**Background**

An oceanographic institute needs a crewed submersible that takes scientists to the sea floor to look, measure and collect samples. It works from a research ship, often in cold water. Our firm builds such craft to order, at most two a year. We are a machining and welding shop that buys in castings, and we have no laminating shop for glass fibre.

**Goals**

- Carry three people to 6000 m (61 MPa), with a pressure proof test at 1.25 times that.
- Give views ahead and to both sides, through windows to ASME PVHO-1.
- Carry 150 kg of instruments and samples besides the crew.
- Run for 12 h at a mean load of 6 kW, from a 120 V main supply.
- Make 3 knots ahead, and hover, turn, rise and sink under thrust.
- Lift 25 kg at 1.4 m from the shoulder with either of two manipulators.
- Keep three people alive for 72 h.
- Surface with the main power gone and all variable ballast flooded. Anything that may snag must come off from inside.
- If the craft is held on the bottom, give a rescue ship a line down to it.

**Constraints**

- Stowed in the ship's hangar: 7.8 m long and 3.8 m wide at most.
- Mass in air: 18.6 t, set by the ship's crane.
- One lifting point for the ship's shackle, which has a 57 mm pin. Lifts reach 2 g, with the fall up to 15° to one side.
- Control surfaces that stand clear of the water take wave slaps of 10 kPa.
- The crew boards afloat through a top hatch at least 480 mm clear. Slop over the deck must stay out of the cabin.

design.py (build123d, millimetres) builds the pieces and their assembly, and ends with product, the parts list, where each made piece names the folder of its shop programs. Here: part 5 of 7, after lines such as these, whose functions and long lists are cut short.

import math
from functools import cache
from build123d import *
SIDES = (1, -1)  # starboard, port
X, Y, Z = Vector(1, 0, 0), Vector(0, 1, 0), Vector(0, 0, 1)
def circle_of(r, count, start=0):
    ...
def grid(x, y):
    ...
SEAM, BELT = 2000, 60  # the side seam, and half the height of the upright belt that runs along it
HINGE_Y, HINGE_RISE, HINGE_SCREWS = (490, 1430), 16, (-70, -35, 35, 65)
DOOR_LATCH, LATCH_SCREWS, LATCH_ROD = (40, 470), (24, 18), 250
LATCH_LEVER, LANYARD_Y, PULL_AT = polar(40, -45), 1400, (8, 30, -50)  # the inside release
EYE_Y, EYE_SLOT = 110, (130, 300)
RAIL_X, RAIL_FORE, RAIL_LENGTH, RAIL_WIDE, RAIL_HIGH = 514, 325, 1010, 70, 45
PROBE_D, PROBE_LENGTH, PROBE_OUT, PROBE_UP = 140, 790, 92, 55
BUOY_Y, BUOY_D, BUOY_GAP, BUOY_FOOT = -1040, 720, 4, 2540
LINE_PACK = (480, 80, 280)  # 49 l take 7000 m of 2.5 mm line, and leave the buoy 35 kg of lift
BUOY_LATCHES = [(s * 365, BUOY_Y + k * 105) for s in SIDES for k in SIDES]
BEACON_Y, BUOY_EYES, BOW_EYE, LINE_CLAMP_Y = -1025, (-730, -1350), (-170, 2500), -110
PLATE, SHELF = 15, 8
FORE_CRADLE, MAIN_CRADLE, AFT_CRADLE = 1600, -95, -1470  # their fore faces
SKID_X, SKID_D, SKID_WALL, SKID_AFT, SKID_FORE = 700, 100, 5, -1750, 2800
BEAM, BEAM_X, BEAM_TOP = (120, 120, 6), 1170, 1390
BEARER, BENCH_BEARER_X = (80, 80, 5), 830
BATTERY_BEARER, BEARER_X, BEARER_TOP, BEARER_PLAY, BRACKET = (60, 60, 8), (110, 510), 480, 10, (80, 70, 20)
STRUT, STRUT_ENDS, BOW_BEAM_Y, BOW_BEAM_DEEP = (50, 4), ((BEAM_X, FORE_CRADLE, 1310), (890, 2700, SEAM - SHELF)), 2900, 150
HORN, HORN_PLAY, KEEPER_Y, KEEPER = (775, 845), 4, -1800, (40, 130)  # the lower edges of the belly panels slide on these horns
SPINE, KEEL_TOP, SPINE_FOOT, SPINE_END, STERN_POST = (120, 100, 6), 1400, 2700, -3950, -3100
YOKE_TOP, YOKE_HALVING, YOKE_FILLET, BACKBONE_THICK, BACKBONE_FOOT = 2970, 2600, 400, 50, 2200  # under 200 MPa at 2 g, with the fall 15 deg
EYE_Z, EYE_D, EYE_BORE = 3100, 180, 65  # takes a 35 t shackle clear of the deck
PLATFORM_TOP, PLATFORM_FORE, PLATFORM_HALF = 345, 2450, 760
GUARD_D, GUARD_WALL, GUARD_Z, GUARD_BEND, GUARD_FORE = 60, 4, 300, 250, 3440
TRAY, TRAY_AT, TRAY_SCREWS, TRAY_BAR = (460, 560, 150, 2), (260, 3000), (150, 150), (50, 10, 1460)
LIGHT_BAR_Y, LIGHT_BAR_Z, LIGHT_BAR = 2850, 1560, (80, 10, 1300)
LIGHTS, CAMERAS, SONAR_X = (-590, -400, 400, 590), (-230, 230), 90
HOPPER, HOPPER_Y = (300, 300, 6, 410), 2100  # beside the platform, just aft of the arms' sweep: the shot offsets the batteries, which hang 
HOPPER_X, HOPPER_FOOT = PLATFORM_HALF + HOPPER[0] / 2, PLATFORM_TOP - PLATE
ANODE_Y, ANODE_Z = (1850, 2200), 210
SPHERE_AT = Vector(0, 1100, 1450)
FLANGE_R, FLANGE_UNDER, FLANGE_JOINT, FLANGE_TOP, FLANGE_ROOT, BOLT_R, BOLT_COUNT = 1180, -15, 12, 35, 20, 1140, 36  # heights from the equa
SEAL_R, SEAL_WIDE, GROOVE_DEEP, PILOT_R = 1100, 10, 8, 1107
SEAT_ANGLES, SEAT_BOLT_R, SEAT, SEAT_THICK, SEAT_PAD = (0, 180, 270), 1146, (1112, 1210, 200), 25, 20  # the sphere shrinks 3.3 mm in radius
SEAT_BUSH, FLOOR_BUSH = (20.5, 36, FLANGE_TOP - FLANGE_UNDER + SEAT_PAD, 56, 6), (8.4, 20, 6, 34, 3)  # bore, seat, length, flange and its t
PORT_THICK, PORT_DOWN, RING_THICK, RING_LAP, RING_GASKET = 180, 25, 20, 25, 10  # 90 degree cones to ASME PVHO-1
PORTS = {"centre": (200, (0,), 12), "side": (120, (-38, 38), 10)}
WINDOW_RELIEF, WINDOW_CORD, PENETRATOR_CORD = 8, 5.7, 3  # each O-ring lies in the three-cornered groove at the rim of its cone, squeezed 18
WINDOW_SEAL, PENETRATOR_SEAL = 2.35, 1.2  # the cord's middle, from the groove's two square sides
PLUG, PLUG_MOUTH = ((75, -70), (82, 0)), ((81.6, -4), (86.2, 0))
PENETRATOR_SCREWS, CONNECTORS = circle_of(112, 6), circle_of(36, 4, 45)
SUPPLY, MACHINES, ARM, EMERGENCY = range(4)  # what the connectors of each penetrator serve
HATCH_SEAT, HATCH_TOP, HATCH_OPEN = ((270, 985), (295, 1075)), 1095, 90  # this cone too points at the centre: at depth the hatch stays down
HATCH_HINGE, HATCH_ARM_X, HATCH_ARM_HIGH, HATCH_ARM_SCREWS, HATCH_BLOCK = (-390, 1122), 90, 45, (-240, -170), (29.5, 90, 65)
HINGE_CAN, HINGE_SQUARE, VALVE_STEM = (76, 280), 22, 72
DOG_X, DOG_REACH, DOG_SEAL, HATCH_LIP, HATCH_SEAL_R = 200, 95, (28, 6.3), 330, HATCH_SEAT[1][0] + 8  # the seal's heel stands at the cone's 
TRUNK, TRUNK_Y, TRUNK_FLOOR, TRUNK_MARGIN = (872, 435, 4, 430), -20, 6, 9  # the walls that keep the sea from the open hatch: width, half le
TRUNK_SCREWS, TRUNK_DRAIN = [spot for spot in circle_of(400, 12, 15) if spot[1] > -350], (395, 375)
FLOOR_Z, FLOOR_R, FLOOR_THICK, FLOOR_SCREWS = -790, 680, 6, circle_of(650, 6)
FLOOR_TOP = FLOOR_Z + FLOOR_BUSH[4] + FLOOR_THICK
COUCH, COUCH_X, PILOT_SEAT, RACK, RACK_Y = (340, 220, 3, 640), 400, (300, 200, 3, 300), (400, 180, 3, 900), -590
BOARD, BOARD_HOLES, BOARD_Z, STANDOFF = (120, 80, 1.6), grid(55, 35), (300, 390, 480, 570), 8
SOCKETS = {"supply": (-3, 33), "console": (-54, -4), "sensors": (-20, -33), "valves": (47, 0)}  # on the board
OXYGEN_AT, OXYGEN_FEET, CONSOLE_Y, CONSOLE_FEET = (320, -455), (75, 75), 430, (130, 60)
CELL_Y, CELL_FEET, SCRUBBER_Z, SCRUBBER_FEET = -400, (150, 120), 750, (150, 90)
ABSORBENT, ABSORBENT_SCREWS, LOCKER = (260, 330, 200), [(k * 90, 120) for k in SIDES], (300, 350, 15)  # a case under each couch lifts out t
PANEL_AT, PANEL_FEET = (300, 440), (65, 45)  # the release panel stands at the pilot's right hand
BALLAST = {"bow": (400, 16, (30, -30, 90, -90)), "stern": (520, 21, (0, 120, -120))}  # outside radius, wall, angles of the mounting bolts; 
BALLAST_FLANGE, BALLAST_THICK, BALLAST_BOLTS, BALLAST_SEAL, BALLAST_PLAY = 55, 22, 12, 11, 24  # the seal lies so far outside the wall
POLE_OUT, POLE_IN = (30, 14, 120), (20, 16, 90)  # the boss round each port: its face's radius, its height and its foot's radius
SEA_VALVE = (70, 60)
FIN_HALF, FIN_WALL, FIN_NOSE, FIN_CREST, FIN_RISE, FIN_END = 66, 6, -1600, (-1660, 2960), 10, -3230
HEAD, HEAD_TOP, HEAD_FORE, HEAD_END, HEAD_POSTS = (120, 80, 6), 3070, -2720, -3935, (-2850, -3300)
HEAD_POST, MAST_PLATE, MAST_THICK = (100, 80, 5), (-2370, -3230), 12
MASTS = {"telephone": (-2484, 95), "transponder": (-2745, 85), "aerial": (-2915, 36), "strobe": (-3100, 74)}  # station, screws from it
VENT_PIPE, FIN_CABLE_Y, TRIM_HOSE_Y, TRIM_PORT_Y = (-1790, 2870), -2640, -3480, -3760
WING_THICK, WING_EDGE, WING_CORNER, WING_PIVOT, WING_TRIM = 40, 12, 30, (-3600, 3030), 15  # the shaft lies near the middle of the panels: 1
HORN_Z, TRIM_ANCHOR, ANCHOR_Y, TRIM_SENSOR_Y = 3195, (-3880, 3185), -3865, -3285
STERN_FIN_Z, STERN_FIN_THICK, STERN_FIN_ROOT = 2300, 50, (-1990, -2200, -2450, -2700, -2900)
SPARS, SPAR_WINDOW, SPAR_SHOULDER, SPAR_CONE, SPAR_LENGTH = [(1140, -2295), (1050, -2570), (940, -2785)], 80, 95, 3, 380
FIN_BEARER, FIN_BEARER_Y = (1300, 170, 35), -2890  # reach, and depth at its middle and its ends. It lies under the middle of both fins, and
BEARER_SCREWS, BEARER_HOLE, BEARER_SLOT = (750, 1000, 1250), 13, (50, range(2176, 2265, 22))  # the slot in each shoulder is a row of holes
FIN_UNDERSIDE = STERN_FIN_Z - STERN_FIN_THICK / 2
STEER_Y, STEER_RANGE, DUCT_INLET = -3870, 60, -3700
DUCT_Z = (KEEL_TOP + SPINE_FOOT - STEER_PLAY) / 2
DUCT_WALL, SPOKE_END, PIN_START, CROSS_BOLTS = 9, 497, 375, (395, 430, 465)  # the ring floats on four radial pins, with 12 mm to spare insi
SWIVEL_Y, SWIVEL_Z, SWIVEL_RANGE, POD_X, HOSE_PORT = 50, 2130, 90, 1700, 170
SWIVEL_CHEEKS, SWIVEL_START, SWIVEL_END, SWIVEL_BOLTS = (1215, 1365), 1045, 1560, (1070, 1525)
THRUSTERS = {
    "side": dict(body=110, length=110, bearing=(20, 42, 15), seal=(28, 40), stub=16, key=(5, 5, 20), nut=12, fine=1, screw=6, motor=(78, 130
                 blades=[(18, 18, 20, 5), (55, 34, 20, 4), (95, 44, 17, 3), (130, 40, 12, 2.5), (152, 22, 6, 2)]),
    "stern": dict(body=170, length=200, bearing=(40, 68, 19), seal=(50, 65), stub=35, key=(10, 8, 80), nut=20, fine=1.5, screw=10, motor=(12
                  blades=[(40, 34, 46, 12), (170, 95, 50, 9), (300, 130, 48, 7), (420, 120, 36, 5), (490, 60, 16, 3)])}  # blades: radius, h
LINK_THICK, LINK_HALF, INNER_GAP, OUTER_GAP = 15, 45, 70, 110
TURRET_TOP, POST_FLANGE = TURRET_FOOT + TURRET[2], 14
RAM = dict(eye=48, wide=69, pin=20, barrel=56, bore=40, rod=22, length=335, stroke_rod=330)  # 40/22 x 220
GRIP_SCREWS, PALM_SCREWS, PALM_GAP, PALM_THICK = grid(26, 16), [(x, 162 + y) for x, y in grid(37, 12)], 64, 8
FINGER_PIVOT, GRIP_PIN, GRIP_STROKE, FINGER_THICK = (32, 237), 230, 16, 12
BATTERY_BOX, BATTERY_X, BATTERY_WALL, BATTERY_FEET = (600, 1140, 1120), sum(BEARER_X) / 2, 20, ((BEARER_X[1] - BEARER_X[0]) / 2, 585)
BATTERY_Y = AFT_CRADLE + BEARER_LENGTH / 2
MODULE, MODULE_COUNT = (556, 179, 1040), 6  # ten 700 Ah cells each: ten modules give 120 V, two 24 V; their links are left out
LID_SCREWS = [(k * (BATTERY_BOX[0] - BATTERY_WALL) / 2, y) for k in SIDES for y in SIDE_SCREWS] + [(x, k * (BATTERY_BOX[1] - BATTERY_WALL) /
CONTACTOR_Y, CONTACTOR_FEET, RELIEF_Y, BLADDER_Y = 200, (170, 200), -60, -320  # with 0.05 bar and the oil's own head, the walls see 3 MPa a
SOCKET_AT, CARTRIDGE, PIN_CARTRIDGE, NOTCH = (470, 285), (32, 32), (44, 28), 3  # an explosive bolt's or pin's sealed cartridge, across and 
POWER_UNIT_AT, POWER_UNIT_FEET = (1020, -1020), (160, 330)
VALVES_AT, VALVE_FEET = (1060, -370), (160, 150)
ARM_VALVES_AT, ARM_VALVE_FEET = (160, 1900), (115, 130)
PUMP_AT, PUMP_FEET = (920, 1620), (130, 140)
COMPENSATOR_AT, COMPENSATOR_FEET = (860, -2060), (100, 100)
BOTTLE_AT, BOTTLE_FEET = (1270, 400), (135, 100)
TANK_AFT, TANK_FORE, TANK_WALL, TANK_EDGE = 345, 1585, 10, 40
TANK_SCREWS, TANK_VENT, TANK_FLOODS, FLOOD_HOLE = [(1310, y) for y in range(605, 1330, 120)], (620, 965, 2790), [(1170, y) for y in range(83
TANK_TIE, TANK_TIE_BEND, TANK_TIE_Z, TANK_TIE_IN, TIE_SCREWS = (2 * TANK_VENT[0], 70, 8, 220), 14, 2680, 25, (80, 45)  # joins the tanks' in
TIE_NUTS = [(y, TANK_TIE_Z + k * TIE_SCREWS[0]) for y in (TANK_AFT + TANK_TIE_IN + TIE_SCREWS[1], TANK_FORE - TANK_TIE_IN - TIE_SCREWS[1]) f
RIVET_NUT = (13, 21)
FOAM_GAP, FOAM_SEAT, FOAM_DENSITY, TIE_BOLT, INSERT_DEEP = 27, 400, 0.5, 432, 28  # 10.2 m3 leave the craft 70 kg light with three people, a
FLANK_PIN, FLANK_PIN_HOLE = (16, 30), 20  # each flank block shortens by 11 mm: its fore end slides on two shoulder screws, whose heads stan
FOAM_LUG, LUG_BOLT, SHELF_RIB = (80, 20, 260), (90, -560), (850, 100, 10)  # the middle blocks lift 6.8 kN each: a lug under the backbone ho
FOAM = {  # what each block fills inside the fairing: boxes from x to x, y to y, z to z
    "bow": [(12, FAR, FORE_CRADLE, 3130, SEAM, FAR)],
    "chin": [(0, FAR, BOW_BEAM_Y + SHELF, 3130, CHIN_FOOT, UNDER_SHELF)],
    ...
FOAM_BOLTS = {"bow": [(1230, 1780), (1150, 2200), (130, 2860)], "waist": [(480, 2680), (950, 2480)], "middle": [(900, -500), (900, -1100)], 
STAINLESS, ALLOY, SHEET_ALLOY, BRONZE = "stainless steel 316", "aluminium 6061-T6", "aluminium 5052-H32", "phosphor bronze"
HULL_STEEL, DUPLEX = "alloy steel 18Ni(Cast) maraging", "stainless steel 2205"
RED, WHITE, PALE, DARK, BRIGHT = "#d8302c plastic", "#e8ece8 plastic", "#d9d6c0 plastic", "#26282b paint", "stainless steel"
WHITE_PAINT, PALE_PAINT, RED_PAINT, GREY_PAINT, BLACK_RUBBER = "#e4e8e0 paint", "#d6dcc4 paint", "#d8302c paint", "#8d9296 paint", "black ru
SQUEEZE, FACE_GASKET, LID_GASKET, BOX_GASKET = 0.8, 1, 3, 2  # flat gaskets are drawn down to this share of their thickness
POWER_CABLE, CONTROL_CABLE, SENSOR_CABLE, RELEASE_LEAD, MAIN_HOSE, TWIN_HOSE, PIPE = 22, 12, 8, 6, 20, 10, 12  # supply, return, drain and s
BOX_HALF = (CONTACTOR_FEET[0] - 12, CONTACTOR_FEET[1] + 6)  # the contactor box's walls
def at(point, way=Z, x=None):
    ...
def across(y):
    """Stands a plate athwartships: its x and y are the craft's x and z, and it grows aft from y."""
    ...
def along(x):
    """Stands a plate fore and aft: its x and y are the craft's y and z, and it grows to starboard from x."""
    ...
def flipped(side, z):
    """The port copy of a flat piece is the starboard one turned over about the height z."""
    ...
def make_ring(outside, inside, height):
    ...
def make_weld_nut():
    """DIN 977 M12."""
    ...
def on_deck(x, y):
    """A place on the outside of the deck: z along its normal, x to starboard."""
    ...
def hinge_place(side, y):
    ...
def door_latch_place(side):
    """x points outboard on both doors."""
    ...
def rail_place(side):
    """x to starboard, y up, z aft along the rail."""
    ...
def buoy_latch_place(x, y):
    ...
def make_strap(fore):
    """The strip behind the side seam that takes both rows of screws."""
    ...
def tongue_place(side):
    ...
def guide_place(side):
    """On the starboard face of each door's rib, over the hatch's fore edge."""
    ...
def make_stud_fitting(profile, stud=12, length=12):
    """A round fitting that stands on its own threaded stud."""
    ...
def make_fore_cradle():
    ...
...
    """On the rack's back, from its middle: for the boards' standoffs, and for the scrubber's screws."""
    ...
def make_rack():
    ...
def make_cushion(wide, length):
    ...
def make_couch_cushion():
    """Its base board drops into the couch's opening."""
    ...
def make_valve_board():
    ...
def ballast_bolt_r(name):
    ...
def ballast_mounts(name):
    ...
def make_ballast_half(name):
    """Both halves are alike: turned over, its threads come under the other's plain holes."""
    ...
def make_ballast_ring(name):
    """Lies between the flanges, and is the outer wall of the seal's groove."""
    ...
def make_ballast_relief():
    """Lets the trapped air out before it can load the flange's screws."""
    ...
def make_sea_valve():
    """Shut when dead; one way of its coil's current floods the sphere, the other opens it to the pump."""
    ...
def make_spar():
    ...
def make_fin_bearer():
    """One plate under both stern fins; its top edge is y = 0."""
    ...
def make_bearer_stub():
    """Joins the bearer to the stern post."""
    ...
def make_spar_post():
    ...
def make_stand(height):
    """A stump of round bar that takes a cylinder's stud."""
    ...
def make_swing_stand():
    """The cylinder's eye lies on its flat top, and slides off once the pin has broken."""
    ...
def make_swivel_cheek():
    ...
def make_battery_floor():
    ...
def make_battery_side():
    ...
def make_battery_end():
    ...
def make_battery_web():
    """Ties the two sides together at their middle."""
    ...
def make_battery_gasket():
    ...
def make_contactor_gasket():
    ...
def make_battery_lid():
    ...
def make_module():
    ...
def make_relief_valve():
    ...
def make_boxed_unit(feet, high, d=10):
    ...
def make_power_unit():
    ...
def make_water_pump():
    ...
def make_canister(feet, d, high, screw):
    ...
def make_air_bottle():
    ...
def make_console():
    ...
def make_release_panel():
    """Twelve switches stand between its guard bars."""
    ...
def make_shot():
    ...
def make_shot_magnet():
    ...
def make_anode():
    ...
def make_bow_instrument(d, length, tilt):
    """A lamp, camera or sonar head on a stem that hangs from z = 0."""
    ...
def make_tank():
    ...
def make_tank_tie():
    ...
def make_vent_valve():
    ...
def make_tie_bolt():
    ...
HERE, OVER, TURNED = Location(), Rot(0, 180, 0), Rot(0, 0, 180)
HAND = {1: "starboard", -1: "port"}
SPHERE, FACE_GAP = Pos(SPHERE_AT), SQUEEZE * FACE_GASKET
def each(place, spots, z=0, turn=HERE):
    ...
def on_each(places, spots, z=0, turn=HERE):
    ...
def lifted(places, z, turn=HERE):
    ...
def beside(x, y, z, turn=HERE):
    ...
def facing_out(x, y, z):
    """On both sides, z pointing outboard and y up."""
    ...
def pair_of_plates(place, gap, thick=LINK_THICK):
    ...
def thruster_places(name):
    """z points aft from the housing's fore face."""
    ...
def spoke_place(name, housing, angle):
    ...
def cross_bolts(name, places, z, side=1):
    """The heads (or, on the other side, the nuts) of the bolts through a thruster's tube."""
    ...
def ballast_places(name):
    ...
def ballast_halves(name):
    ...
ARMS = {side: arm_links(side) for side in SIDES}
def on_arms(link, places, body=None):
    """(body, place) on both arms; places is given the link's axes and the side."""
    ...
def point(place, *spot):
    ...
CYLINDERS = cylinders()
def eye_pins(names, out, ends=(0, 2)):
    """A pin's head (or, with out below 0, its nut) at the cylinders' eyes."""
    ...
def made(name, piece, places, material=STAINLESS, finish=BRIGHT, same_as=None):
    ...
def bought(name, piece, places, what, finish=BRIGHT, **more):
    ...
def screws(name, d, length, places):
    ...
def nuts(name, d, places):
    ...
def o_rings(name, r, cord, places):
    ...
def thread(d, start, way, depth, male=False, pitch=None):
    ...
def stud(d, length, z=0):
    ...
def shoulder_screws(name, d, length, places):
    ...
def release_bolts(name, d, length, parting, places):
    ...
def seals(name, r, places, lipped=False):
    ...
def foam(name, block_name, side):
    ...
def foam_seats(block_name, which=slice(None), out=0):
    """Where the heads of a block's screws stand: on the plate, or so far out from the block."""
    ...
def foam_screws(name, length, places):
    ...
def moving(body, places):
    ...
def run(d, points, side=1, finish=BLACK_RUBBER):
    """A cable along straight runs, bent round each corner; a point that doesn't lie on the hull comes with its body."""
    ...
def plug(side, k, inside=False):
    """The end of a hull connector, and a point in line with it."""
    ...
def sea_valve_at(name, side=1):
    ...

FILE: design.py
def stern_cables():
    pack = lambda y: [(VALVES_AT[0] - 50, VALVES_AT[1] + y, BEAM_TOP + 240), (VALVES_AT[0] - 50, VALVES_AT[1] + y, 1930)]
    past_sphere = lambda k: [(600 + k, -900, 1930), (500 + k, -1350, 1760), (500 + k, -1700, 1600), (400 + k, -2000, 1440)]
    under_keel = lambda k: [(85, -2210 + 2 * k, 1440), (85, -2210 + 2 * k, 1200), (k, -2500, 1160), (k, -2650, 1080), (k, -2850, 1150)]
    up_the_fin = lambda x, y: [(400, -2000, 1440), (60, -2300, 1440), (x, -2880 + y, 1500), (x, -2880 + y, 2030), (x, FIN_CABLE_Y + y, 2500), (x, FIN_CABLE_Y + y, 2900)]
    from_cabin = lambda k: [*plug(-1, SUPPLY if k else EMERGENCY), (640, -20, 1860), (640, -200, 1860 + k), (680, -900, 1930), (450 + k, -1400, 1790), (450 + k, -1700, 1620)]
    anchor, eye = CYLINDERS["steering"][1::2]
    port = anchor + (eye - anchor).normalized() * 120
    fin_z, motor = HEAD_TOP - 48, STEER_Y + THRUSTERS["stern"]["spokes"][0] + 80
    masts = [(y, HEAD_TOP + MAST_THICK) for y, _ in MASTS.values()] + [(TRIM_SENSOR_Y, HEAD_TOP)]
    cables = [
        run(POWER_CABLE, [(side * (BATTERY_X - BOX_HALF[0]), BATTERY_Y + CONTACTOR_Y, 1790) for side in SIDES]),
        run(MAIN_HOSE, [(side * x, y, z) for side in SIDES for x, y, z in [(VALVES_AT[0] - 140, -270, 1560), (800, -270, 1560), (760, -270, 1700)][::side]]),
        run(28, [*pack(-120), *past_sphere(0), *under_keel(-20), (-130, -3150, 1330), (-130, -3330, 1560), (-40, -3420, 1660), ("duct", (0, motor, 1760)), ("duct", (0, motor, DUCT_Z - 60))]),
        run(TWIN_HOSE, [*pack(-60), *past_sphere(40), *under_keel(20), (50, -3300, 1080), ("steering barrel", port - Z * 150), ("steering barrel", port - Z * RAM["barrel"] / 2)]),
        run(SENSOR_CABLE, [*pack(-60), *past_sphere(40)[:3], *up_the_fin(0, -14), (0, FIN_CABLE_Y - 14, HEAD_TOP - 68), (0, TRIM_HOSE_Y, HEAD_TOP - 68),
                           *((0, y, HEAD_TOP + 40) for y in (TRIM_HOSE_Y, TRIM_PORT_Y)), ("wing trim barrel", (0, TRIM_PORT_Y, TRIM_ANCHOR[1] - 16))], -1),
        run(SENSOR_CABLE, [*pack(-20), *past_sphere(20)[:3], (400, -1940, 1460), *(sea_valve_at("stern") + Y * y for y in (160, SEA_VALVE[0] / 2))])]
    for k, ((y, z), spot) in enumerate(zip(masts, circle_of(14, 6, -30))):
        cables.append(run(SENSOR_CABLE, [*from_cabin(10 * k), *up_the_fin(*spot), (spot[0], FIN_CABLE_Y + spot[1], fin_z), (0, y, fin_z), (0, y, z)], -1))
    probe = [point(rail_place(1), PROBE_OUT, RAIL_HIGH + PROBE_UP, z) for z in (-20, -70)]
    gap = Vector(45, BUOY_Y + math.sqrt(((BUOY_D - BUOY_GAP) / 2) ** 2 - 45 ** 2), BUOY_FOOT - 5)  # the guide line comes up beside the buoy, and is spliced to its leader on deck
    splice = point(on_deck(gap.X, gap.Y + 40), 0, 0, 8)
    line = [*moving("buoy", [(LINE_PACK[1] / 2 - 1, BUOY_Y, BUOY_FOOT + 30), (LINE_PACK[1] / 2 - 4, BUOY_Y, gap.Z)]), gap, Vector(gap.X, gap.Y, splice.Z + 12), splice]
    tether = [splice, point(on_deck(45, -300), 0, 0, 8), *(point(on_deck(0, LINE_CLAMP_Y), 0, y, 32) for y in (-70, 50)), (0, EYE_Y - EYE_D / 2, EYE_Z)]
    lanyard = moving("buoy", [point(on_deck(0, BEACON_Y), 0, -48, 16), point(on_deck(0, BUOY_EYES[1]), 0, 6, 12)])
    band = [(side * (FIN_HALF + 4), VENT_PIPE[0] + 45, z) for side in SIDES for z in (VENT_PIPE[1] + 30, FIN_CREST[1] + 21)[::side]]
    probe += [point(on_deck(400, 300), 0, 0, 22), point(on_deck(200, 240), 0, 0, 22), (35, 235, 3085), (35, 235, 2230), (300, 100, 2130), *plug(1, SUPPLY)[::-1]]
    return cables + [run(SENSOR_CABLE, probe), run(2.5, line), run(SENSOR_CABLE, tether), run(3, lanyard), run(RELEASE_LEAD, band)]


def door_lanyard(side):
    (x, y, z), hand = PULL_AT, HAND[side]
    on_door = [point(guide_place(side), x, *spot) for spot in ((DOOR_LATCH[1] + 100 - LANYARD_Y, 0), (y, 0), (y, z - 25))]
    return run(3, [(f"{hand} latch", point(tongue_place(side), *LATCH_LEVER, -8)), *moving(f"{hand} door", on_door)], finish=RED)

def cabin_cables():
    floor, back = SPHERE_AT.Z + FLOOR_TOP, SPHERE_AT.Y + RACK_Y
    socket = lambda k, name: [(-SOCKETS[name][0], back + y, floor + BOARD_Z[k] + SOCKETS[name][1]) for y in (110, STANDOFF + BOARD[2])]
    console = lambda x: [(x, SPHERE_AT.Y + CONSOLE_Y - 60, floor + 60), (x, SPHERE_AT.Y + 260, floor + 60), (190, SPHERE_AT.Y + 180, floor + 30), (190, back + 300, floor + 30), (190, back + 300, floor + 260)]
    from_hull = lambda side, way, k: [*plug(side, way, True), (side * (250 + 15 * k), back + 220, 1560), (side * 240, back + 240, floor + BOARD_Z[k] + 40)]
    to_panel = lambda x, z: [(212, back + 380, floor + z), (212, SPHERE_AT.Y + 345, floor + z), (PANEL_AT[0] + x, SPHERE_AT.Y + 345, floor + z), (PANEL_AT[0] + x, SPHERE_AT.Y + PANEL_AT[1] - PANEL_FEET[1] - 6, floor + z)]
    boards = [(side, way) for way in (MACHINES, ARM) for side in SIDES]
    cables = [run(CONTROL_CABLE, [*from_hull(side, way, k), *socket(k, name)]) for k, (side, way) in enumerate(boards) for name in ("valves", "sensors")]
    cables += [run(CONTROL_CABLE, [*plug(side, SUPPLY, True), (235, back + 260, 1560), *console(20)[::-1]], side) for side in SIDES]
    cables += [run(CONTROL_CABLE, [*plug(side, EMERGENCY, True), (side * 205, back + 290, 1560), (side * 212, back + 330, floor + z), *to_panel(x, z)]) for side, x, z in ((1, 0, 45), (-1, 20, 25))]
    cables += [run(SENSOR_CABLE, [*console(40), (x, back + 240, floor + BOARD_Z[k]), *socket(k, name)]) for x, name in ((100, "supply"), (112, "console")) for k in range(len(BOARD_Z))]
    return cables + [
        run(CONTROL_CABLE, [*((100, y, floor + 65) for y in (SPHERE_AT.Y + CELL_Y + CELL_FEET[1] + 6, back + 370)), *to_panel(-20, 65)]),
        run(SENSOR_CABLE, [*console(40)[:3], (190, back + 420, floor + 100), (100, back + 400, floor + 100), (100, SPHERE_AT.Y + CELL_Y + CELL_FEET[1] + 6, floor + 100)], -1),
        run(SENSOR_CABLE, [*console(80), (150, back + 260, floor + SCRUBBER_Z), (100, back + 260, floor + SCRUBBER_Z + 40), (100, back + RACK[2] + 170, floor + SCRUBBER_Z + 40)], -1)]


if __name__ == "__main__":
    shelf, deck_side = SEAM - SHELF, [HERE, flipped(-1, SEAM)]
    port_plate = lambda top, thick: [Pos(0, 0, top - thick), flipped(-1, top - thick / 2) * Pos(0, 0, top - thick)]
    floor = SPHERE * Pos(0, 0, FLOOR_TOP)
    rack = floor * at((0, RACK_Y, RACK[3] / 2), Y, -X)
    seats, couches = [Pos(0, SPHERE_AT.Y, BEAM_TOP) * Rot(0, 0, angle) for angle in SEAT_ANGLES], [floor * Rot(0, 0, 90 - 90 * side) * Pos(COUCH_X, 0) for side in SIDES]
    cases, trunk = on_each(couches, [(COUCH[0] / 2 - COUCH[2], 0)]), SPHERE * Pos(0, 0, TRUNK_SOLE)
    hatch_top = SPHERE * Pos(0, 0, HATCH_TOP)
    dogs = [("starboard dog", hatch_top * Pos(DOG_X, 0, 0)), ("port dog", hatch_top * Pos(-DOG_X, 0, 0) * TURNED)]
    hatch_hinges = [SPHERE * Pos(side * HATCH_BLOCK_SCREWS[0][0], HATCH_HINGE[0], TRUNK_SOLE) * Rot(0, 0, 90 - 90 * side) for side in SIDES]
    hatch_axis = lambda x, way=1: moving("hatch", [SPHERE * at((side * x, *HATCH_HINGE), way * side * X, Y) for side in SIDES])
    windows = {name: [SPHERE * place for place in port_places(name)] for name in PORTS}
    penetrators = [SPHERE * place for place in penetrator_places()]
    panel = floor * Pos(*PANEL_AT)
    oxygen, console, cell, scrubber = each(floor, [(side * OXYGEN_AT[0], OXYGEN_AT[1]) for side in SIDES]), floor * Pos(0, CONSOLE_Y), floor * Pos(0, CELL_Y), rack * Pos(0, SCRUBBER_Z - RACK[3] / 2, RACK[2])
    boxes = beside(BATTERY_X, BATTERY_Y, BEARER_TOP)
    wall_top = BATTERY_WALL + BATTERY_BOX[2]
    lid_z = wall_top + SQUEEZE * LID_GASKET
    on_lids = lambda *spots: on_each(boxes, [(0, y) for y in spots], lid_z + BATTERY_WALL + SQUEEZE * BOX_GASKET)
    hangers = on_each(boxes, grid(BATTERY_FEET[0], HANGER_Y))
    power_units, valve_packs, arm_valves = beside(*POWER_UNIT_AT, BEAM_TOP), beside(*VALVES_AT, BEAM_TOP), beside(*ARM_VALVES_AT, PLATFORM_TOP)
    pumps = [at((side * PUMP_AT[0], AFT_CRADLE - PLATE, PUMP_AT[1]), -Y, X) for side in SIDES]
    compensators, bottles = beside(*COMPENSATOR_AT, shelf, OVER), beside(*BOTTLE_AT, shelf, OVER)
    hoppers = beside(HOPPER_X, HOPPER_Y, HOPPER_FOOT)
    anodes = [at((side * (SKID_X - PLATE / 2), y, ANODE_Z), -side * X, Y) for side in SIDES for y in ANODE_Y]
    tray_top = GUARD_Z + GUARD_D / 2 + TRAY_BAR[1]
    light_bar = Pos(0, LIGHT_BAR_Y, LIGHT_BAR_Z)
    tanks = [HERE, Pos(0, TANK_AFT + TANK_FORE, 0) * TURNED]
    tie_nuts = lambda side: [at((side * TANK_VENT[0], *spot), side * X) for spot in TIE_NUTS]
    tie_bolts = [at((side * a, FOAM[name][0][3], b), Y) if name == "waist" else Pos(side * a, b, SEAM + FOAM_SEAT) for name in FOAM_BOLTS for side in SIDES for a, b in FOAM_BOLTS[name]] + beside(*LUG_BOLT, BACKBONE_FOOT + FOAM_SEAT)
    ballast_feet = lambda z, turn=HERE: [place for name in BALLAST for place in on_each(ballast_places(name), ballast_mounts(name), z, turn)]
    weld_nuts = [place for spot in FOAM_BOLTS["bow"][2:] + FOAM_BOLTS["middle"] + FOAM_BOLTS["stern"] for place in beside(*spot, shelf, OVER)] + ballast_feet(-BALLAST_THICK - SHELF, OVER)
    poles = lambda upper: [place for name in BALLAST for place in lifted(lifted(ballast_places(name), 0, HERE if upper else OVER), BALLAST[name][0] + POLE_OUT[1])]
    latches, buoy_latches = [door_latch_place(side) for side in SIDES], [buoy_latch_place(*spot) for spot in BUOY_LATCHES]
    spoke_bolts = lambda side: moving("duct", [place for r in CROSS_BOLTS for place in cross_bolts("stern", stern_spokes, r, side)])
    stern, steering_bushes = thruster_places("stern")[0], [Pos(0, STEER_Y, KEEL_TOP), Pos(0, STEER_Y, SPINE_FOOT) * OVER]
    stern_spokes = [spoke_place("stern", stern, angle) for angle in (90, 270, 0, 180)]  # upper, lower, starboard, port
    side_spokes = [spoke_place("side", housing, 180) for housing in thruster_places("side")]
    swivels = facing_out(0, SWIVEL_Y, SWIVEL_Z)
    swivel_shafts = lifted(swivels, 0, Rot(0, 0, 90))
    actuators = [at((side * SWIVEL_CHEEKS[0], SWIVEL_Y, SWIVEL_Z), -side * X, -side * Y) for side in SIDES]
    wing_z, wing_axis = HEAD_TOP + WING_THICK, Pos(0, *WING_PIVOT)
    spars = [at((side * (x - SPAR_SHOULDER), y, STERN_FIN_Z), side * X) for side in SIDES for x, y in SPARS]
    bearer_screws = [place for x in BEARER_SCREWS for place in beside(x, FIN_BEARER_Y, FIN_UNDERSIDE + STERN_FIN_THICK)]
    mast_z = HEAD_TOP + MAST_THICK
    mast_grommets = [*(Pos(0, y, mast_z) * OVER for y, _ in MASTS.values()), Pos(0, TRIM_SENSOR_Y, HEAD_TOP) * OVER]
    band_clip, vent_pipe = facing_out(FIN_HALF, *VENT_PIPE)
    hinges = [hinge_place(side, y) for side in SIDES for y in HINGE_Y]
    swings, arm_pins = [f"{hand} swing" for hand in HAND.values()], lambda name: [f"{hand} {name}" for hand in HAND.values()]
    eye_studs = lambda out: eye_pins(["steering"], out) + eye_pins(swings, out, (2,))
    wrist_axis = lambda link: link * at((0, 0, 0), X, -Z)
    outer_width, inner_width = OUTER_GAP + 2 * LINK_THICK, INNER_GAP + 2 * LINK_THICK
    long_pins = lambda out: [pin for side, hand in HAND.items() for pin in (
        (f"{hand} turret", ARMS[side]["upper arm"] * at((out, 0, 0), X * out)), (f"{hand} forearm", ARMS[side]["forearm"] * at((out, 0, 0), X * out)),
        *eye_pins([f"{hand} lift"], out, (0,)), *eye_pins([f"{hand} elbow"], out, (2,)))]
    short_pins = lambda out: [pin for hand in HAND.values() for pin in (*eye_pins([f"{hand} lift"], out, (2,)), *eye_pins([f"{hand} elbow"], out, (0,)))]
    finger_pins = lambda way: on_arms("palm", lambda palm, _: [palm * at((side * FINGER_PIVOT[0], FINGER_PIVOT[1], way * (PALM_GAP / 2 + PALM_THICK)), way * Z) for side in SIDES])
    ram, trim_ram = "hydraulic cylinder 40/22 x 220, 210 bar, with position sensor and pilot check valves", "hydraulic cylinder 25/14 x 100, 210 bar, with bronze-bushed eyes, position sensor and pilot check valves"
    stern_motor, side_motor = "hydraulic motor 125 cm3, 210 bar, 9 kW", "hydraulic motor 12 cm3, 210 bar, 2.5 kW"
    swivel_actuator, wrist_actuator = "rack-and-pinion rotary actuator 180 deg, 400 N m, with angle sensor", "hydraulic vane actuator 120 deg, 450 N m, with angle sensor"
    roll_motor, grip_cylinder, deck_hinge = "hydraulic gerotor wrist motor 50 cm3, with angle sensor and rotary union", "hydraulic grip cylinder 40/18 x 16, with crosshead", "stainless friction hinge 170 x 50, 20 N m, with 120 deg stop"
    slewing_ram, counterbalance, turn_latch = f"{ram}, ball eyes", "spring counterbalance hatch hinge 450 N m with friction brake", "stainless quarter-turn latch with detent and rod handle"
    buoy_release = "spring-opened release hook with oil-filled solenoid 24 V 20 W"

    assembly = Compound(children=[
        # frame
        *made("Skid", make_skid(), [at((side * SKID_X, SKID_AFT, SKID_D / 2), Y) for side in SIDES]),  # Skid
        *made("Fore cradle", make_fore_cradle(), [across(FORE_CRADLE)]),  # Fore cradle
        *made("Main cradle", make_main_cradle(), [across(MAIN_CRADLE)]),  # Main cradle
        *made("Aft cradle", make_aft_cradle(), [across(AFT_CRADLE)]),  # Aft cradle
        *made("Yoke", make_yoke(), [across(MAIN_CRADLE)]),  # Yoke
        *made("Aft arch", make_aft_arch(), [across(AFT_CRADLE)]),  # Aft arch
        *made("Backbone", make_backbone(), [along(-BACKBONE_THICK / 2)]),  # Backbone
        *made("Fore tie", make_fore_tie(), [along(side * SKID_X - PLATE / 2) for side in SIDES]),  # Fore tie
        *made("Aft tie", make_aft_tie(), [along(side * SKID_X - PLATE / 2) for side in SIDES]),  # Aft tie
        *made("Main beam", make_main_beam(), each(across(FORE_CRADLE - PLATE), [(side * BEAM_X, BEAM_TOP - BEAM[1] / 2) for side in SIDES])),  # Main beam
        *made("Battery bracket", make_bracket(), hangers),  # Battery bracket
        *made("Starboard strut", make_strut(1), [strut_place(1)]),  # Starboard strut
        *made("Port strut", make_strut(-1), [strut_place(-1)]),  # Port strut
        *made("Bow beam", make_bow_beam(), [across(BOW_BEAM_Y + SHELF)]),  # Bow beam
        *made("Tail keeper", make_keeper(), [across(KEEPER_Y)]),  # Tail keeper
        *made("Shelf bearer", make_shelf_bearer(), each(across(MAIN_CRADLE - PLATE), [(side * BENCH_BEARER_X, BEAM_TOP - 10 - BEARER[1] / 2) for side in SIDES])),  # Shelf bearer
        *made("Machine shelf", make_machine_shelf(), port_plate(BEAM_TOP, 10)),  # Machine shelf
        *made("Bow shelf", make_bow_shelf(), [Pos(0, 0, shelf)]),  # Bow shelf
        *made("Fore shelf", make_fore_shelf(), port_plate(SEAM, SHELF)),  # Fore shelf
        *made("Aft shelf", make_aft_shelf(), port_plate(SEAM, SHELF)),  # Aft shelf
        *made("Shelf rib", make_shelf_rib(), [along(side * SHELF_RIB[0] - SHELF_RIB[2] / 2) for side in SIDES]),  # Shelf rib
        *made("Foam lug", make_foam_lug(), [Pos(0, LUG_BOLT[1], BACKBONE_FOOT - FOAM_LUG[1])]),  # Foam lug
        *made("Stern shelf", make_stern_shelf(), [Pos(0, 0, shelf)]),  # Stern shelf
        *bought("Weld nut", make_weld_nut(), weld_nuts, "flanged weld nut DIN 977 M12, A4", material=STAINLESS, threads=[thread(12, (0, 0, 0), Z, 13)]),  # Weld nut
        *made("Fore strap", make_strap(True), deck_side),  # Fore strap
        *made("Aft strap", make_strap(False), deck_side),  # Aft strap
        *made("Keel beam", make_keel_beam(), [across(AFT_CRADLE - PLATE) * Pos(0, KEEL_TOP - SPINE[1] / 2)]),  # Keel beam
        *made("Stern post", make_stern_post(), [Pos(0, STERN_POST, KEEL_TOP)]),  # Stern post
        *made("Post cap", make_post_cap(), [Pos(0, 0, SPINE_FOOT - 12)]),  # Post cap
        *made("Sphere seat", make_sphere_seat(), seats),  # Sphere seat
        *made("Girder", make_girder(), [along(side * SKID_X - PLATE / 2) for side in SIDES]),  # Girder
        *made("Platform", make_platform(), [Pos(0, 0, PLATFORM_TOP - PLATE)]),  # Platform
        *made("Bow guard", make_bow_guard(), [Pos(0, 0, GUARD_Z)]),  # Bow guard
        *made("Tray bar", make_tray_bar(), [Pos(0, TRAY_AT[1] + k * TRAY_SCREWS[1], tray_top - TRAY_BAR[1]) for k in SIDES]),  # Tray bar
        *made("Light bar", make_light_bar(), [light_bar]),  # Light bar
        *made("Light hanger", make_light_hanger(), pair_of_plates(HERE, 60)),  # Light hanger
        *made("Hopper", make_hopper(), lifted(hoppers, PLATE)),  # Hopper
        *made("Hopper floor", make_hopper_floor(), hoppers),  # Hopper floor
        *made("Swivel cheek", make_swivel_cheek(), [place for side in swivels for x in SWIVEL_CHEEKS for place in lifted([side], x)]),  # Swivel cheek
        *made("Spar post", make_spar_post(), [Pos(side * (x - SPAR_LENGTH), y, 0) * Rot(0, 0, 90 - 90 * side) * across(PLATE / 2) for side in SIDES for x, y in SPARS]),  # Spar post
        *made("Spar", make_spar(), spars),  # Spar
        *made("Fin bearer", make_fin_bearer(), [across(FIN_BEARER_Y + PLATE / 2) * Pos(0, FIN_UNDERSIDE)]),  # Fin bearer
        *made("Bearer stub", make_bearer_stub(), [across(FIN_BEARER_Y - PLATE / 2) * Pos(0, FIN_UNDERSIDE - FIN_BEARER[1] / 2)]),  # Bearer stub
        *made("Steering stand", make_stand(25), [Pos(CYLINDERS["steering"][1] + Z * 60) * OVER]),  # Steering stand
        *made("Swing stand", make_swing_stand(), [Pos(CYLINDERS[name][1] - Z * (TURRET_TOP + 55)) for name in swings]),  # Swing stand
        # crew sphere
        *made("Lower hemisphere", make_lower_hemisphere(), [SPHERE], HULL_STEEL, WHITE_PAINT),  # Lower hemisphere
        *made("Upper hemisphere", make_upper_hemisphere(), [SPHERE], HULL_STEEL, WHITE_PAINT),  # Upper hemisphere
        *seals("Equator seal", SEAL_R, [SPHERE]),  # Equator seal
        *screws("Equator screw", 16, 45, each(SPHERE, circle_of(BOLT_R, BOLT_COUNT), FLANGE_TOP)),  # Equator screw
        *made("Seat pad", make_sphere_seat(SEAT_PAD, SEAT_BUSH[1]), lifted(seats, SEAT_THICK), "rubber NBR", BLACK_RUBBER),  # Seat pad
        *bought("Seat bush", make_mount(SEAT_BUSH), each(SPHERE, SEAT_BOLTS, FLANGE_TOP), "flanged rubber bush on a steel sleeve, 20 x 36 x 70", BLACK_RUBBER, material="rubber NBR"),  # Seat bush
        *bought("Seat washer", make_ring(60, 21, 4), each(SPHERE, SEAT_BOLTS, FLANGE_TOP + SEAT_BUSH[4]), "washer ISO 7093 M20", material=STAINLESS),  # Seat washer
        *screws("Seat screw", 20, 100, each(SPHERE, SEAT_BOLTS, FLANGE_TOP + SEAT_BUSH[4] + 4)),  # Seat screw
        *bought("Centre window", make_window("centre"), windows["centre"], "PVHO-1 conical acrylic viewport 200 x 180", "clear", material="acrylic"),  # Centre window
        *bought("Side window", make_window("side"), windows["side"], "PVHO-1 conical acrylic viewport 120 x 180", "clear", material="acrylic"),  # Side window
        *o_rings("Centre window seal", port_sizes("centre")[1] - WINDOW_RELIEF + WINDOW_SEAL, WINDOW_CORD, lifted(windows["centre"], -WINDOW_SEAL)),  # Centre window seal
        *o_rings("Side window seal", port_sizes("side")[1] - WINDOW_RELIEF + WINDOW_SEAL, WINDOW_CORD, lifted(windows["side"], -WINDOW_SEAL)),  # Side window seal
        *made("Centre window gasket", make_window_ring("centre", RING_GASKET), windows["centre"], "rubber NBR", BLACK_RUBBER),  # Centre window gasket
        *made("Side window gasket", make_window_ring("side", RING_GASKET), windows["side"], "rubber NBR", BLACK_RUBBER),  # Side window gasket
        *made("Centre window ring", make_window_ring("centre"), lifted(windows["centre"], SQUEEZE * RING_GASKET)),  # Centre window ring
        *made("Side window ring", make_window_ring("side"), lifted(windows["side"], SQUEEZE * RING_GASKET)),  # Side window ring
        *screws("Window screw", 12, 45, [place for name in PORTS for place in on_each(windows[name], port_screws(name), SQUEEZE * RING_GASKET + RING_THICK)]),  # Window screw
        *o_rings("Penetrator seal", PLUG[1][0] + PENETRATOR_SEAL - 0.1, PENETRATOR_CORD, lifted(penetrators, -PENETRATOR_SEAL)),  # Penetrator seal
        *made("Penetrator", make_penetrator(), penetrators, HULL_STEEL, WHITE_PAINT),  # Penetrator
        *screws("Penetrator screw", 10, 30, on_each(penetrators, PENETRATOR_SCREWS, 15)),  # Penetrator screw
        *bought("Hull connector", make_connector(), on_each(penetrators, CONNECTORS[:EMERGENCY], 15), "keyed bulkhead connector M24 with face O-ring, 48 ways of 3 A, 770 bar", BLACK_RUBBER, grams=400, threads=stud(24, 20)),  # Hull connector
        *bought("Emergency connector", make_connector(), on_each(penetrators, CONNECTORS[EMERGENCY:], 15), "keyed bulkhead connector M24 with face O-ring, 16 ways of 10 A, 770 bar", BLACK_RUBBER, grams=400, threads=stud(24, 20)),  # Emergency connector
        *made("Trunk gasket", make_trunk_gasket(), [SPHERE * Pos(0, 0, HATCH_SEAT[1][1])], "rubber NBR", BLACK_RUBBER),  # Trunk gasket
        *made("Trunk floor", make_trunk_floor(), lifted([trunk], -TRUNK_FLOOR), SHEET_ALLOY, WHITE_PAINT),  # Trunk floor
        *made("Trunk wall", make_bench(TRUNK), [trunk * Pos(0, TRUNK_Y) * turn * at((0, -TRUNK[1], TRUNK[3] / 2), Y, X) for turn in (HERE, TURNED)], SHEET_ALLOY, WHITE_PAINT),  # Trunk wall
        *screws("Trunk screw", 10, 25, each(trunk, TRUNK_SCREWS)),  # Trunk screw
        *bought("Trunk pump", make_trunk_pump(), each(trunk, [TRUNK_DRAIN], -TRUNK_FLOOR, OVER), "oil-filled bilge pump 24 V 80 W, 60 l/min, with non-return valve and sealing washer", DARK, grams=1200, threads=stud(24, TRUNK_FLOOR + 10)),  # Trunk pump
        *bought("Trunk drain", make_ring(40, 24, 10), each(trunk, [TRUNK_DRAIN]), "strainer nut M24", material=STAINLESS, threads=[thread(24, (0, 0, 0), Z, 10)]),  # Trunk drain
        *made("Hatch", make_hatch(), moving("hatch", [SPHERE]), HULL_STEEL, WHITE_PAINT),  # Hatch
        *seals("Hatch seal", HATCH_SEAL_R, moving("hatch", [SPHERE * Pos(0, 0, HATCH_SEAT[1][1] - 1.5)]), lipped=True),  # Hatch seal
        *made("Hatch arm", make_hatch_arm(), moving("hatch", pair_of_plates(SPHERE, 2 * HATCH_ARM_X, 20))),  # Hatch arm
        *screws("Hatch arm screw", 10, 60, moving("hatch", each(hatch_top, [(side * (HATCH_ARM_X + 10), y) for side in SIDES for y in HATCH_ARM_SCREWS], HATCH_ARM_HIGH))),  # Hatch arm screw
        *bought("Hatch hinge", make_hatch_hinge(), hatch_hinges, counterbalance, material=STAINLESS, grams=9000),  # Hatch hinge
        *bought("Hinge shaft", make_hinge_shaft(), hatch_axis(HATCH_ARM_X + 20), counterbalance, material=STAINLESS, threads=[thread(10, (0, 0, -19.5), Z, 20)]),  # Hinge shaft
        *screws("Hatch hinge screw", 10, 90, each(trunk, HATCH_BLOCK_SCREWS, HATCH_BLOCK[2])),  # Hatch hinge screw
        *bought("Hinge shaft washer", make_ring(30, 10.5, 2.5), hatch_axis(HATCH_ARM_X, -1), "washer ISO 7093 M10", material=STAINLESS),  # Hinge shaft washer
        *screws("Hinge shaft screw", 10, 20, hatch_axis(HATCH_ARM_X - 2.5, -1)),  # Hinge shaft screw
        *bought("Dog seal", make_ring(DOG_SEAL[0] + 1.2, 19.9, 6), moving("hatch", each(hatch_top, grid(DOG_X, 0), -DOG_SEAL[1])), "rotary rod seal 20 x 28 x 6 with back-up ring, 770 bar", BLACK_RUBBER, material="rubber NBR"),  # Dog seal
        *bought("Dog spindle", make_dog_spindle(), dogs, "through-hull hatch dog, ground spindle 20, with handle", grams=700, threads=stud(12, 24, HATCH_SEAT[0][1] - HATCH_TOP)),  # Dog spindle
        *bought("Dog tongue", make_dog_tongue(), [(body, place * Pos(0, 0, HATCH_SEAT[0][1] - HATCH_TOP)) for body, place in dogs], "hatch dog tongue M12 with handle", grams=800, threads=[thread(12, (0, 0, 0), -Z, 24)]),  # Dog tongue
        *bought("Cabin valve", make_cabin_valve(), moving("hatch", [hatch_top]), "through-hull pressure equalising valve M24 with face O-ring, 770 bar, seated by the sea", material=STAINLESS, grams=550, threads=stud(24, 20) + stud(12, 12, -VALVE_STEM)),  # Cabin valve

        *bought("Cabin valve knob", make_valve_knob(), moving("hatch", [hatch_top * Pos(0, 0, -VALVE_STEM)]), "hand knob M12 for the equalising valve", RED, material="PA6", threads=[thread(12, (0, 0, 0), -Z, 14)]),  # Cabin valve knob
        # cabin
        *made("Cabin floor", make_floor(), lifted([floor], -FLOOR_THICK), SHEET_ALLOY, "aluminium"),  # Cabin floor
        *bought("Floor bush", make_mount(FLOOR_BUSH), each(floor, FLOOR_SCREWS, -FLOOR_THICK, OVER), "flanged rubber bush on a steel sleeve, 8 x 20 x 6", BLACK_RUBBER, material="rubber NBR"),  # Floor bush
        *bought("Floor washer", make_ring(24, 8.4, 2), each(floor, FLOOR_SCREWS), "washer ISO 7093 M8", material=STAINLESS),  # Wide washer
        *screws("Floor screw", 8, 25, each(floor, FLOOR_SCREWS, 2)),  # Floor screw
        *made("Couch", make_couch(), lifted(couches, COUCH[1], OVER), SHEET_ALLOY, "aluminium"),  # Couch
        *made("Pilot seat", make_bench(PILOT_SEAT), lifted([floor], PILOT_SEAT[1], OVER), SHEET_ALLOY, "aluminium"),  # Pilot seat
        *bought("Couch cushion", make_couch_cushion(), lifted(couches, COUCH[1]), "cushion 340 x 640 x 50 on a base board", "#2b3f63 plastic", material="foam", grams=1900),  # Couch cushion
        *bought("Seat cushion", make_cushion(PILOT_SEAT[0], PILOT_SEAT[3]), lifted([floor], PILOT_SEAT[1]), "cushion 300 x 300 x 50", "#2b3f63 plastic", material="foam", grams=400),  # Seat cushion
        *made("Rack", make_rack(), [rack], SHEET_ALLOY, "aluminium"),  # Rack
        *bought("Standoff", make_ring(4.2, 3, STANDOFF), each(rack, rack_holes()[0]), f"STANDOFF M3x{STANDOFF}"),  # Standoff
        *made("Valve board", make_valve_board(), each(rack, [(0, z - RACK[3] / 2) for z in BOARD_Z], STANDOFF), "FR4", "green plastic"),  # Valve board
        *screws("Board screw", 3, 6, each(rack, rack_holes()[0], STANDOFF + BOARD[2])),  # Board screw
        *bought("Scrubber", make_boxed_unit(SCRUBBER_FEET, 170, 6), [scrubber], "carbon dioxide scrubber with fan 24 V 12 W", GREY_PAINT, grams=9000),  # Scrubber
        *bought("Absorbent case", make_absorbent_case(), cases, "sealed case of scrubber refills, 8 kg of lithium hydroxide", GREY_PAINT, grams=11000, threads=[thread(6, (0, *spot), -X, 12) for spot in ABSORBENT_SCREWS]),  # Absorbent case
        *screws("Case screw", 6, 12, [case * at((COUCH[2], *spot), X) for case in cases for spot in ABSORBENT_SCREWS]),  # Cabin screw
        *bought("Emergency battery", make_boxed_unit(CELL_FEET, 230, 6), [cell], "sealed NiCd battery 24 V 60 Ah with 30 A fuse", DARK, grams=40000),  # Emergency battery
        *bought("Oxygen bottle", make_canister(OXYGEN_FEET, 165, 800, 6), oxygen, "oxygen bottle 14 l, 230 bar, with regulator and foot", "#2f62a8 paint", grams=19000),  # Oxygen bottle
        *bought("Console", make_console(), [console], "pilot's console 24 V with two joysticks, display, fuses and emergency stop button", DARK, grams=6000),  # Console
        *bought("Release panel", make_release_panel(), [panel], "emergency panel 24 V 30 A with arming key and twelve guarded and fused switches", RED_PAINT, grams=2000),  # Release panel
        *screws("Cabin screw", 6, 12, on_each(oxygen, grid(*OXYGEN_FEET), 6) + each(console, grid(*CONSOLE_FEET), 6) + each(cell, grid(*CELL_FEET), 6) + each(panel, grid(*PANEL_FEET), 6)),  # Cabin screw
        *screws("Scrubber screw", 6, 20, each(scrubber, grid(*SCRUBBER_FEET), 6)),  # Scrubber screw
        *nuts("Scrubber nut", 6, each(scrubber, grid(*SCRUBBER_FEET), -RACK[2], OVER)),  # Scrubber nut
        # ballast and buoyancy
        *made("Bow ballast half", make_ballast_half("bow"), ballast_halves("bow"), HULL_STEEL, WHITE_PAINT),  # Bow ballast half
        *made("Stern ballast half", make_ballast_half("stern"), ballast_halves("stern"), HULL_STEEL, WHITE_PAINT),  # Stern ballast half
        *made("Bow ballast ring", make_ballast_ring("bow"), lifted(ballast_places("bow"), -GROOVE_DEEP / 2)),  # Bow ballast ring
        *made("Stern ballast ring", make_ballast_ring("stern"), lifted(ballast_places("stern"), -GROOVE_DEEP / 2)),  # Stern ballast ring
        *seals("Bow ballast seal", BALLAST["bow"][0] + BALLAST_SEAL, lifted(ballast_places("bow"), -SEAL_WIDE / 2)),  # Bow ballast seal
        *seals("Stern ballast seal", BALLAST["stern"][0] + BALLAST_SEAL, lifted(ballast_places("stern"), -SEAL_WIDE / 2)),  # Stern ballast seal
        *screws("Ballast screw", 12, 40, [place for name in BALLAST for place in on_each(ballast_places(name), circle_of(ballast_bolt_r(name), BALLAST_BOLTS, 7.5), BALLAST_THICK)]),  # Ballast screw
        *screws("Ballast mount screw", 12, 70, ballast_feet(BALLAST_THICK)),  # Ballast mount screw
        *bought("Sea valve", make_sea_valve(), poles(False), "three-way sea-water solenoid valve 24 V 10 W, 770 bar, with echo level sensor, M24 with face O-ring", DARK, grams=1500, threads=stud(24, 20)),  # Sea valve
        *bought("Ballast relief valve", make_ballast_relief(), poles(True), "relief valve M24 with face O-ring, opens 3 bar over the sea, holds 770 bar from outside", material=STAINLESS, threads=stud(24, 20)),  # Ballast relief valve
        *made("Ballast tank", make_tank(), tanks, "HDPE", WHITE),  # Ballast tank
        *bought("Rivet nut", make_ring(RIVET_NUT[0], 10, RIVET_NUT[1]), [place for side in SIDES for place in [Pos(side * x, y, SEAM) for x, y in TANK_SCREWS] + tie_nuts(side)], "knurled rivet nut M10, A4", material=STAINLESS, threads=[thread(10, (0, 0, 0), Z, RIVET_NUT[1])]),  # Rivet nut
        *screws("Tank screw", 10, 25, [Pos(side * x, y, shelf) * OVER for side in SIDES for x, y in TANK_SCREWS]),  # Frame screw
        *made("Tank tie", make_tank_tie(), [tank * at((0, TANK_AFT + TANK_TIE_IN, TANK_TIE_Z), Y, X) for tank in tanks], SHEET_ALLOY, WHITE_PAINT),  # Tank tie
        *screws("Tie screw", 10, 25, lifted(tie_nuts(1) + tie_nuts(-1), -TANK_TIE[2], OVER)),  # Frame screw
        *bought("Vent valve", make_vent_valve(), [tank * at(TANK_VENT, -X) for tank in tanks], "tank vent and blow valve with two coils of 24 V 10 W, M24 with sealing washer", grams=1500, threads=stud(24, 14)),  # Vent valve
        *bought("Air bottle", make_air_bottle(), bottles, "air bottle 40 l, 300 bar, with valve, saddle and reducer to 0.5 bar and 10 l/s", GREY_PAINT, grams=70000),  # Air bottle
        *screws("Bottle screw", 8, 14, on_each(bottles, grid(*BOTTLE_FEET), 8)),  # Bottle screw
        *bought("Water pump", make_water_pump(), pumps, "hydraulically driven sea-water pump, 700 bar, with non-return and relief valves", GREY_PAINT, grams=45000),  # Water pump
        *screws("Pump screw", 10, 25, on_each(pumps, grid(*PUMP_FEET), 10)),  # Frame screw
        *bought("Shot", make_shot(), lifted(hoppers, PLATE), "nickel shot, one filling", "steel", grams=175000),  # Shot
        *bought("Shot magnet", make_shot_magnet(), lifted(hoppers, 0, OVER), "magnetic shot valve 24 V 20 W, open when dead", DARK, grams=7000),  # Shot magnet
        *screws("Magnet screw", 10, 22, on_each(lifted(hoppers, 0, OVER), grid(60, 60), 10)),  # Magnet screw
        *foam("Starboard bow foam", "bow", 1),  # Starboard bow foam
        *foam("Port bow foam", "bow", -1),  # Port bow foam
        *foam("Starboard waist foam", "waist", 1),  # Starboard waist foam
        *foam("Port waist foam", "waist", -1),  # Port waist foam
        *foam("Starboard middle foam", "middle", 1),  # Starboard middle foam
        *foam("Port middle foam", "middle", -1),  # Port middle foam
        *foam("Starboard stern foam", "stern", 1),  # Starboard stern foam
        *foam("Port stern foam", "stern", -1),  # Port stern foam
        *foam("Starboard cheek foam", "cheek", 1),  # Starboard cheek foam
        *foam("Port cheek foam", "cheek", -1),  # Port cheek foam
        *foam("Starboard flank foam", "flank", 1),  # Starboard flank foam
        *foam("Port flank foam", "flank", -1),  # Port flank foam
        *foam("Starboard hip foam", "hip", 1),  # Starboard hip foam
        *foam("Port hip foam", "hip", -1),  # Port hip foam
        *foam("Starboard tail foam", "tail", 1),  # Starboard tail foam
        *foam("Port tail foam", "tail", -1),  # Port tail foam
        *foam("Cradle foam", "cradle", 0),  # Cradle foam
        *foam("Keel foam", "keel", 0),  # Keel foam
        *foam("Platform foam", "platform", 0),  # Platform foam
        *foam("Chin foam", "chin", 0),  # Chin foam
        *bought("Tie bolt", make_tie_bolt(), tie_bolts, f"flanged tie bolt M12 x {TIE_BOLT}, A4", material=STAINLESS, threads=stud(12, 40, 40 - TIE_BOLT)),  # Tie bolt
        *foam_screws("Flank screw", 45, foam_seats("flank", slice(2, None))),  # Flank screw
        *shoulder_screws("Flank pin", *FLANK_PIN, foam_seats("flank", slice(2), FLANK_PIN[1])),  # Flank pin
        *foam_screws("Hip screw", 40, foam_seats("hip")),  # Hip screw
        *foam_screws("Tail screw", 45, foam_seats("tail")),  # Cradle screw
        *foam_screws("Cradle screw", 45, foam_seats("cradle") + foam_seats("keel")),  # Cradle screw
        *foam_screws("Platform screw", 45, foam_seats("platform")),  # Cradle screw
        *foam_screws("Chin screw", 35, foam_seats("chin")),  # Chin screw
        # batteries and machinery
        *made("Battery bearer", make_battery_bearer(), each(across(MAIN_CRADLE - PLATE - BEARER_PLAY), [(side * x, BEARER_TOP - BATTERY_BEARER[1] / 2) for side in SIDES for x in BEARER_X])),  # Battery bearer
        *release_bolts("Battery release", 12, 80, BATTERY_BEARER[1] - NOTCH, lifted(hangers, -BATTERY_BEARER[1], OVER)),  # Battery release
        *made("Battery floor", make_battery_floor(), boxes, "PP", WHITE),  # Battery floor
        *made("Battery side", make_battery_side(), [box * Pos(0, 0, BATTERY_WALL) * place for box in boxes for place in pair_of_plates(HERE, BATTERY_BOX[0] - 2 * BATTERY_WALL, BATTERY_WALL)], "PP", WHITE),  # Battery side
        *made("Battery end", make_battery_end(), [box * Pos(0, 0, BATTERY_WALL) * turn * across(BATTERY_BOX[1] / 2) for box in boxes for turn in (HERE, TURNED)], "PP", WHITE),  # Battery end
        *made("Battery web", make_battery_web(), [box * Pos(0, 0, BATTERY_WALL) * across(BATTERY_WALL / 2) for box in boxes], "PP", WHITE),  # Battery web
        *bought("Battery module", make_module(), on_each(boxes, [(0, way * (BATTERY_WALL / 2 + (k + 0.5) * (MODULE[1] + 1))) for way in SIDES for k in range(MODULE_COUNT // 2)], BATTERY_WALL), "oil-compensated NiCd module 12 V 700 Ah", "#c9ccc4 plastic", grams=180000),  # Battery module
        *made("Battery gasket", make_battery_gasket(), lifted(boxes, wall_top), "rubber NBR", BLACK_RUBBER),  # Battery gasket
        *made("Battery lid", make_battery_lid(), lifted(boxes, lid_z), "PP", WHITE),  # Battery lid
        *bought("Lid washer", make_ring(16, 8.4, 1.6), on_each(boxes, LID_SCREWS, lid_z + BATTERY_WALL), "ISO7089 M8"),  # Lid washer
        *screws("Lid screw", 8, 40, on_each(boxes, LID_SCREWS, lid_z + BATTERY_WALL + 1.6)),  # Lid screw
        *bought("Battery washer", make_ring(24, 8.4, 2), on_each(boxes, grid(*BATTERY_FEET), BATTERY_WALL), "washer ISO 7093 M8", material=STAINLESS),  # Wide washer
        *screws("Battery screw", 8, 30, on_each(boxes, grid(*BATTERY_FEET), BATTERY_WALL + 2)),  # Battery screw
        *bought("Relief valve", make_relief_valve(), on_each(boxes, [(0, RELIEF_Y)], lid_z + BATTERY_WALL), "gas trap and relief valve M12, 0.05 bar, with sealing washer", "black plastic", grams=400, threads=stud(12, 18)),  # Relief valve
        *made("Contactor gasket", make_contactor_gasket(), lifted(on_lids(CONTACTOR_Y, BLADDER_Y), -SQUEEZE * BOX_GASKET), "rubber NBR", BLACK_RUBBER),  # Contactor gasket
        *bought("Contactor box", make_boxed_unit(CONTACTOR_FEET, 220, 6), on_lids(CONTACTOR_Y), "oil-filled box with fuses, contactors and pull-apart plugs, 120 V 300 A and 24 V 60 A", GREY_PAINT, grams=45000),  # Contactor box
        *bought("Battery compensator", make_boxed_unit(CONTACTOR_FEET, 130, 6), on_lids(BLADDER_Y), "bladder oil compensator 15 l, 0.02 bar, in its guard", DARK, grams=17000),  # Battery compensator
        *screws("Contactor screw", 6, 20, on_each(on_lids(CONTACTOR_Y, BLADDER_Y), grid(*CONTACTOR_FEET), 6)),  # Contactor screw
        *bought("Charging socket", make_stud_fitting([(24, 0), (24, 35), (28, 35), (28, 55), (0, 55)], 24, PLATE), [at((side * SOCKET_AT[0], MAIN_CRADLE, SOCKET_AT[1]), Y) for side in SIDES], "keyed charging socket M24, 150 A, with pressure-proof cap", BLACK_RUBBER, grams=700, threads=stud(24, PLATE)),  # Charging socket
        *bought("Power unit", make_power_unit(), power_units, "hydraulic power unit: oil-filled motor 120 V 12 kW with piston pump, 210 bar", GREY_PAINT, grams=140000),  # Power unit
        *bought("Valve pack", make_boxed_unit(VALVE_FEET, 240), valve_packs, "oil-filled pack of six direct-drive proportional valves 24 V 0.4 A, with relief valves and pull-apart couplings", "aluminium", grams=55000),  # Valve pack
        *screws("Machine screw", 10, 18, on_each(power_units, grid(*POWER_UNIT_FEET), 10) + on_each(valve_packs, grid(*VALVE_FEET), 10)),  # Machine screw
        *bought("Arm valve pack", make_boxed_unit(ARM_VALVE_FEET, 150), arm_valves, "oil-filled pack of seven direct-drive proportional valves 24 V 0.4 A, with pull-apart couplings", "aluminium", grams=20000),  # Arm valve pack
        *screws("Arm valve screw", 10, 25, on_each(arm_valves, grid(*ARM_VALVE_FEET), 10)),  # Frame screw
        *bought("Compensator", make_canister(COMPENSATOR_FEET, 220, 420, 8), compensators, "spring-loaded oil compensator 10 l, 0.7 bar", DARK, grams=22000),  # Compensator
        *screws("Compensator screw", 8, 16, on_each(compensators, grid(*COMPENSATOR_FEET), 8)),  # Compensator screw
        *bought("Anode", make_anode(), anodes, "bolt-on zinc anode 3 kg", "zinc", grams=3000),  # Anode
        *screws("Anode screw", 10, 25, on_each(anodes, grid(110, 0), 10)),  # Frame screw
        # bow
        *made("Sample tray", make_tray(), beside(*TRAY_AT, tray_top)),  # Sample tray
        *screws("Tray screw", 8, 12, on_each(beside(*TRAY_AT, tray_top), grid(*TRAY_SCREWS), TRAY[3])),  # Tray screw
        *bought("Lamp", make_bow_instrument(120, 200, 20), each(light_bar, [(x, 0) for x in LIGHTS]), "deep-sea HMI lamp 120 V 1200 W", DARK, grams=4500, threads=[thread(10, (0, 0, 0), -Z, 18)]),  # Lamp
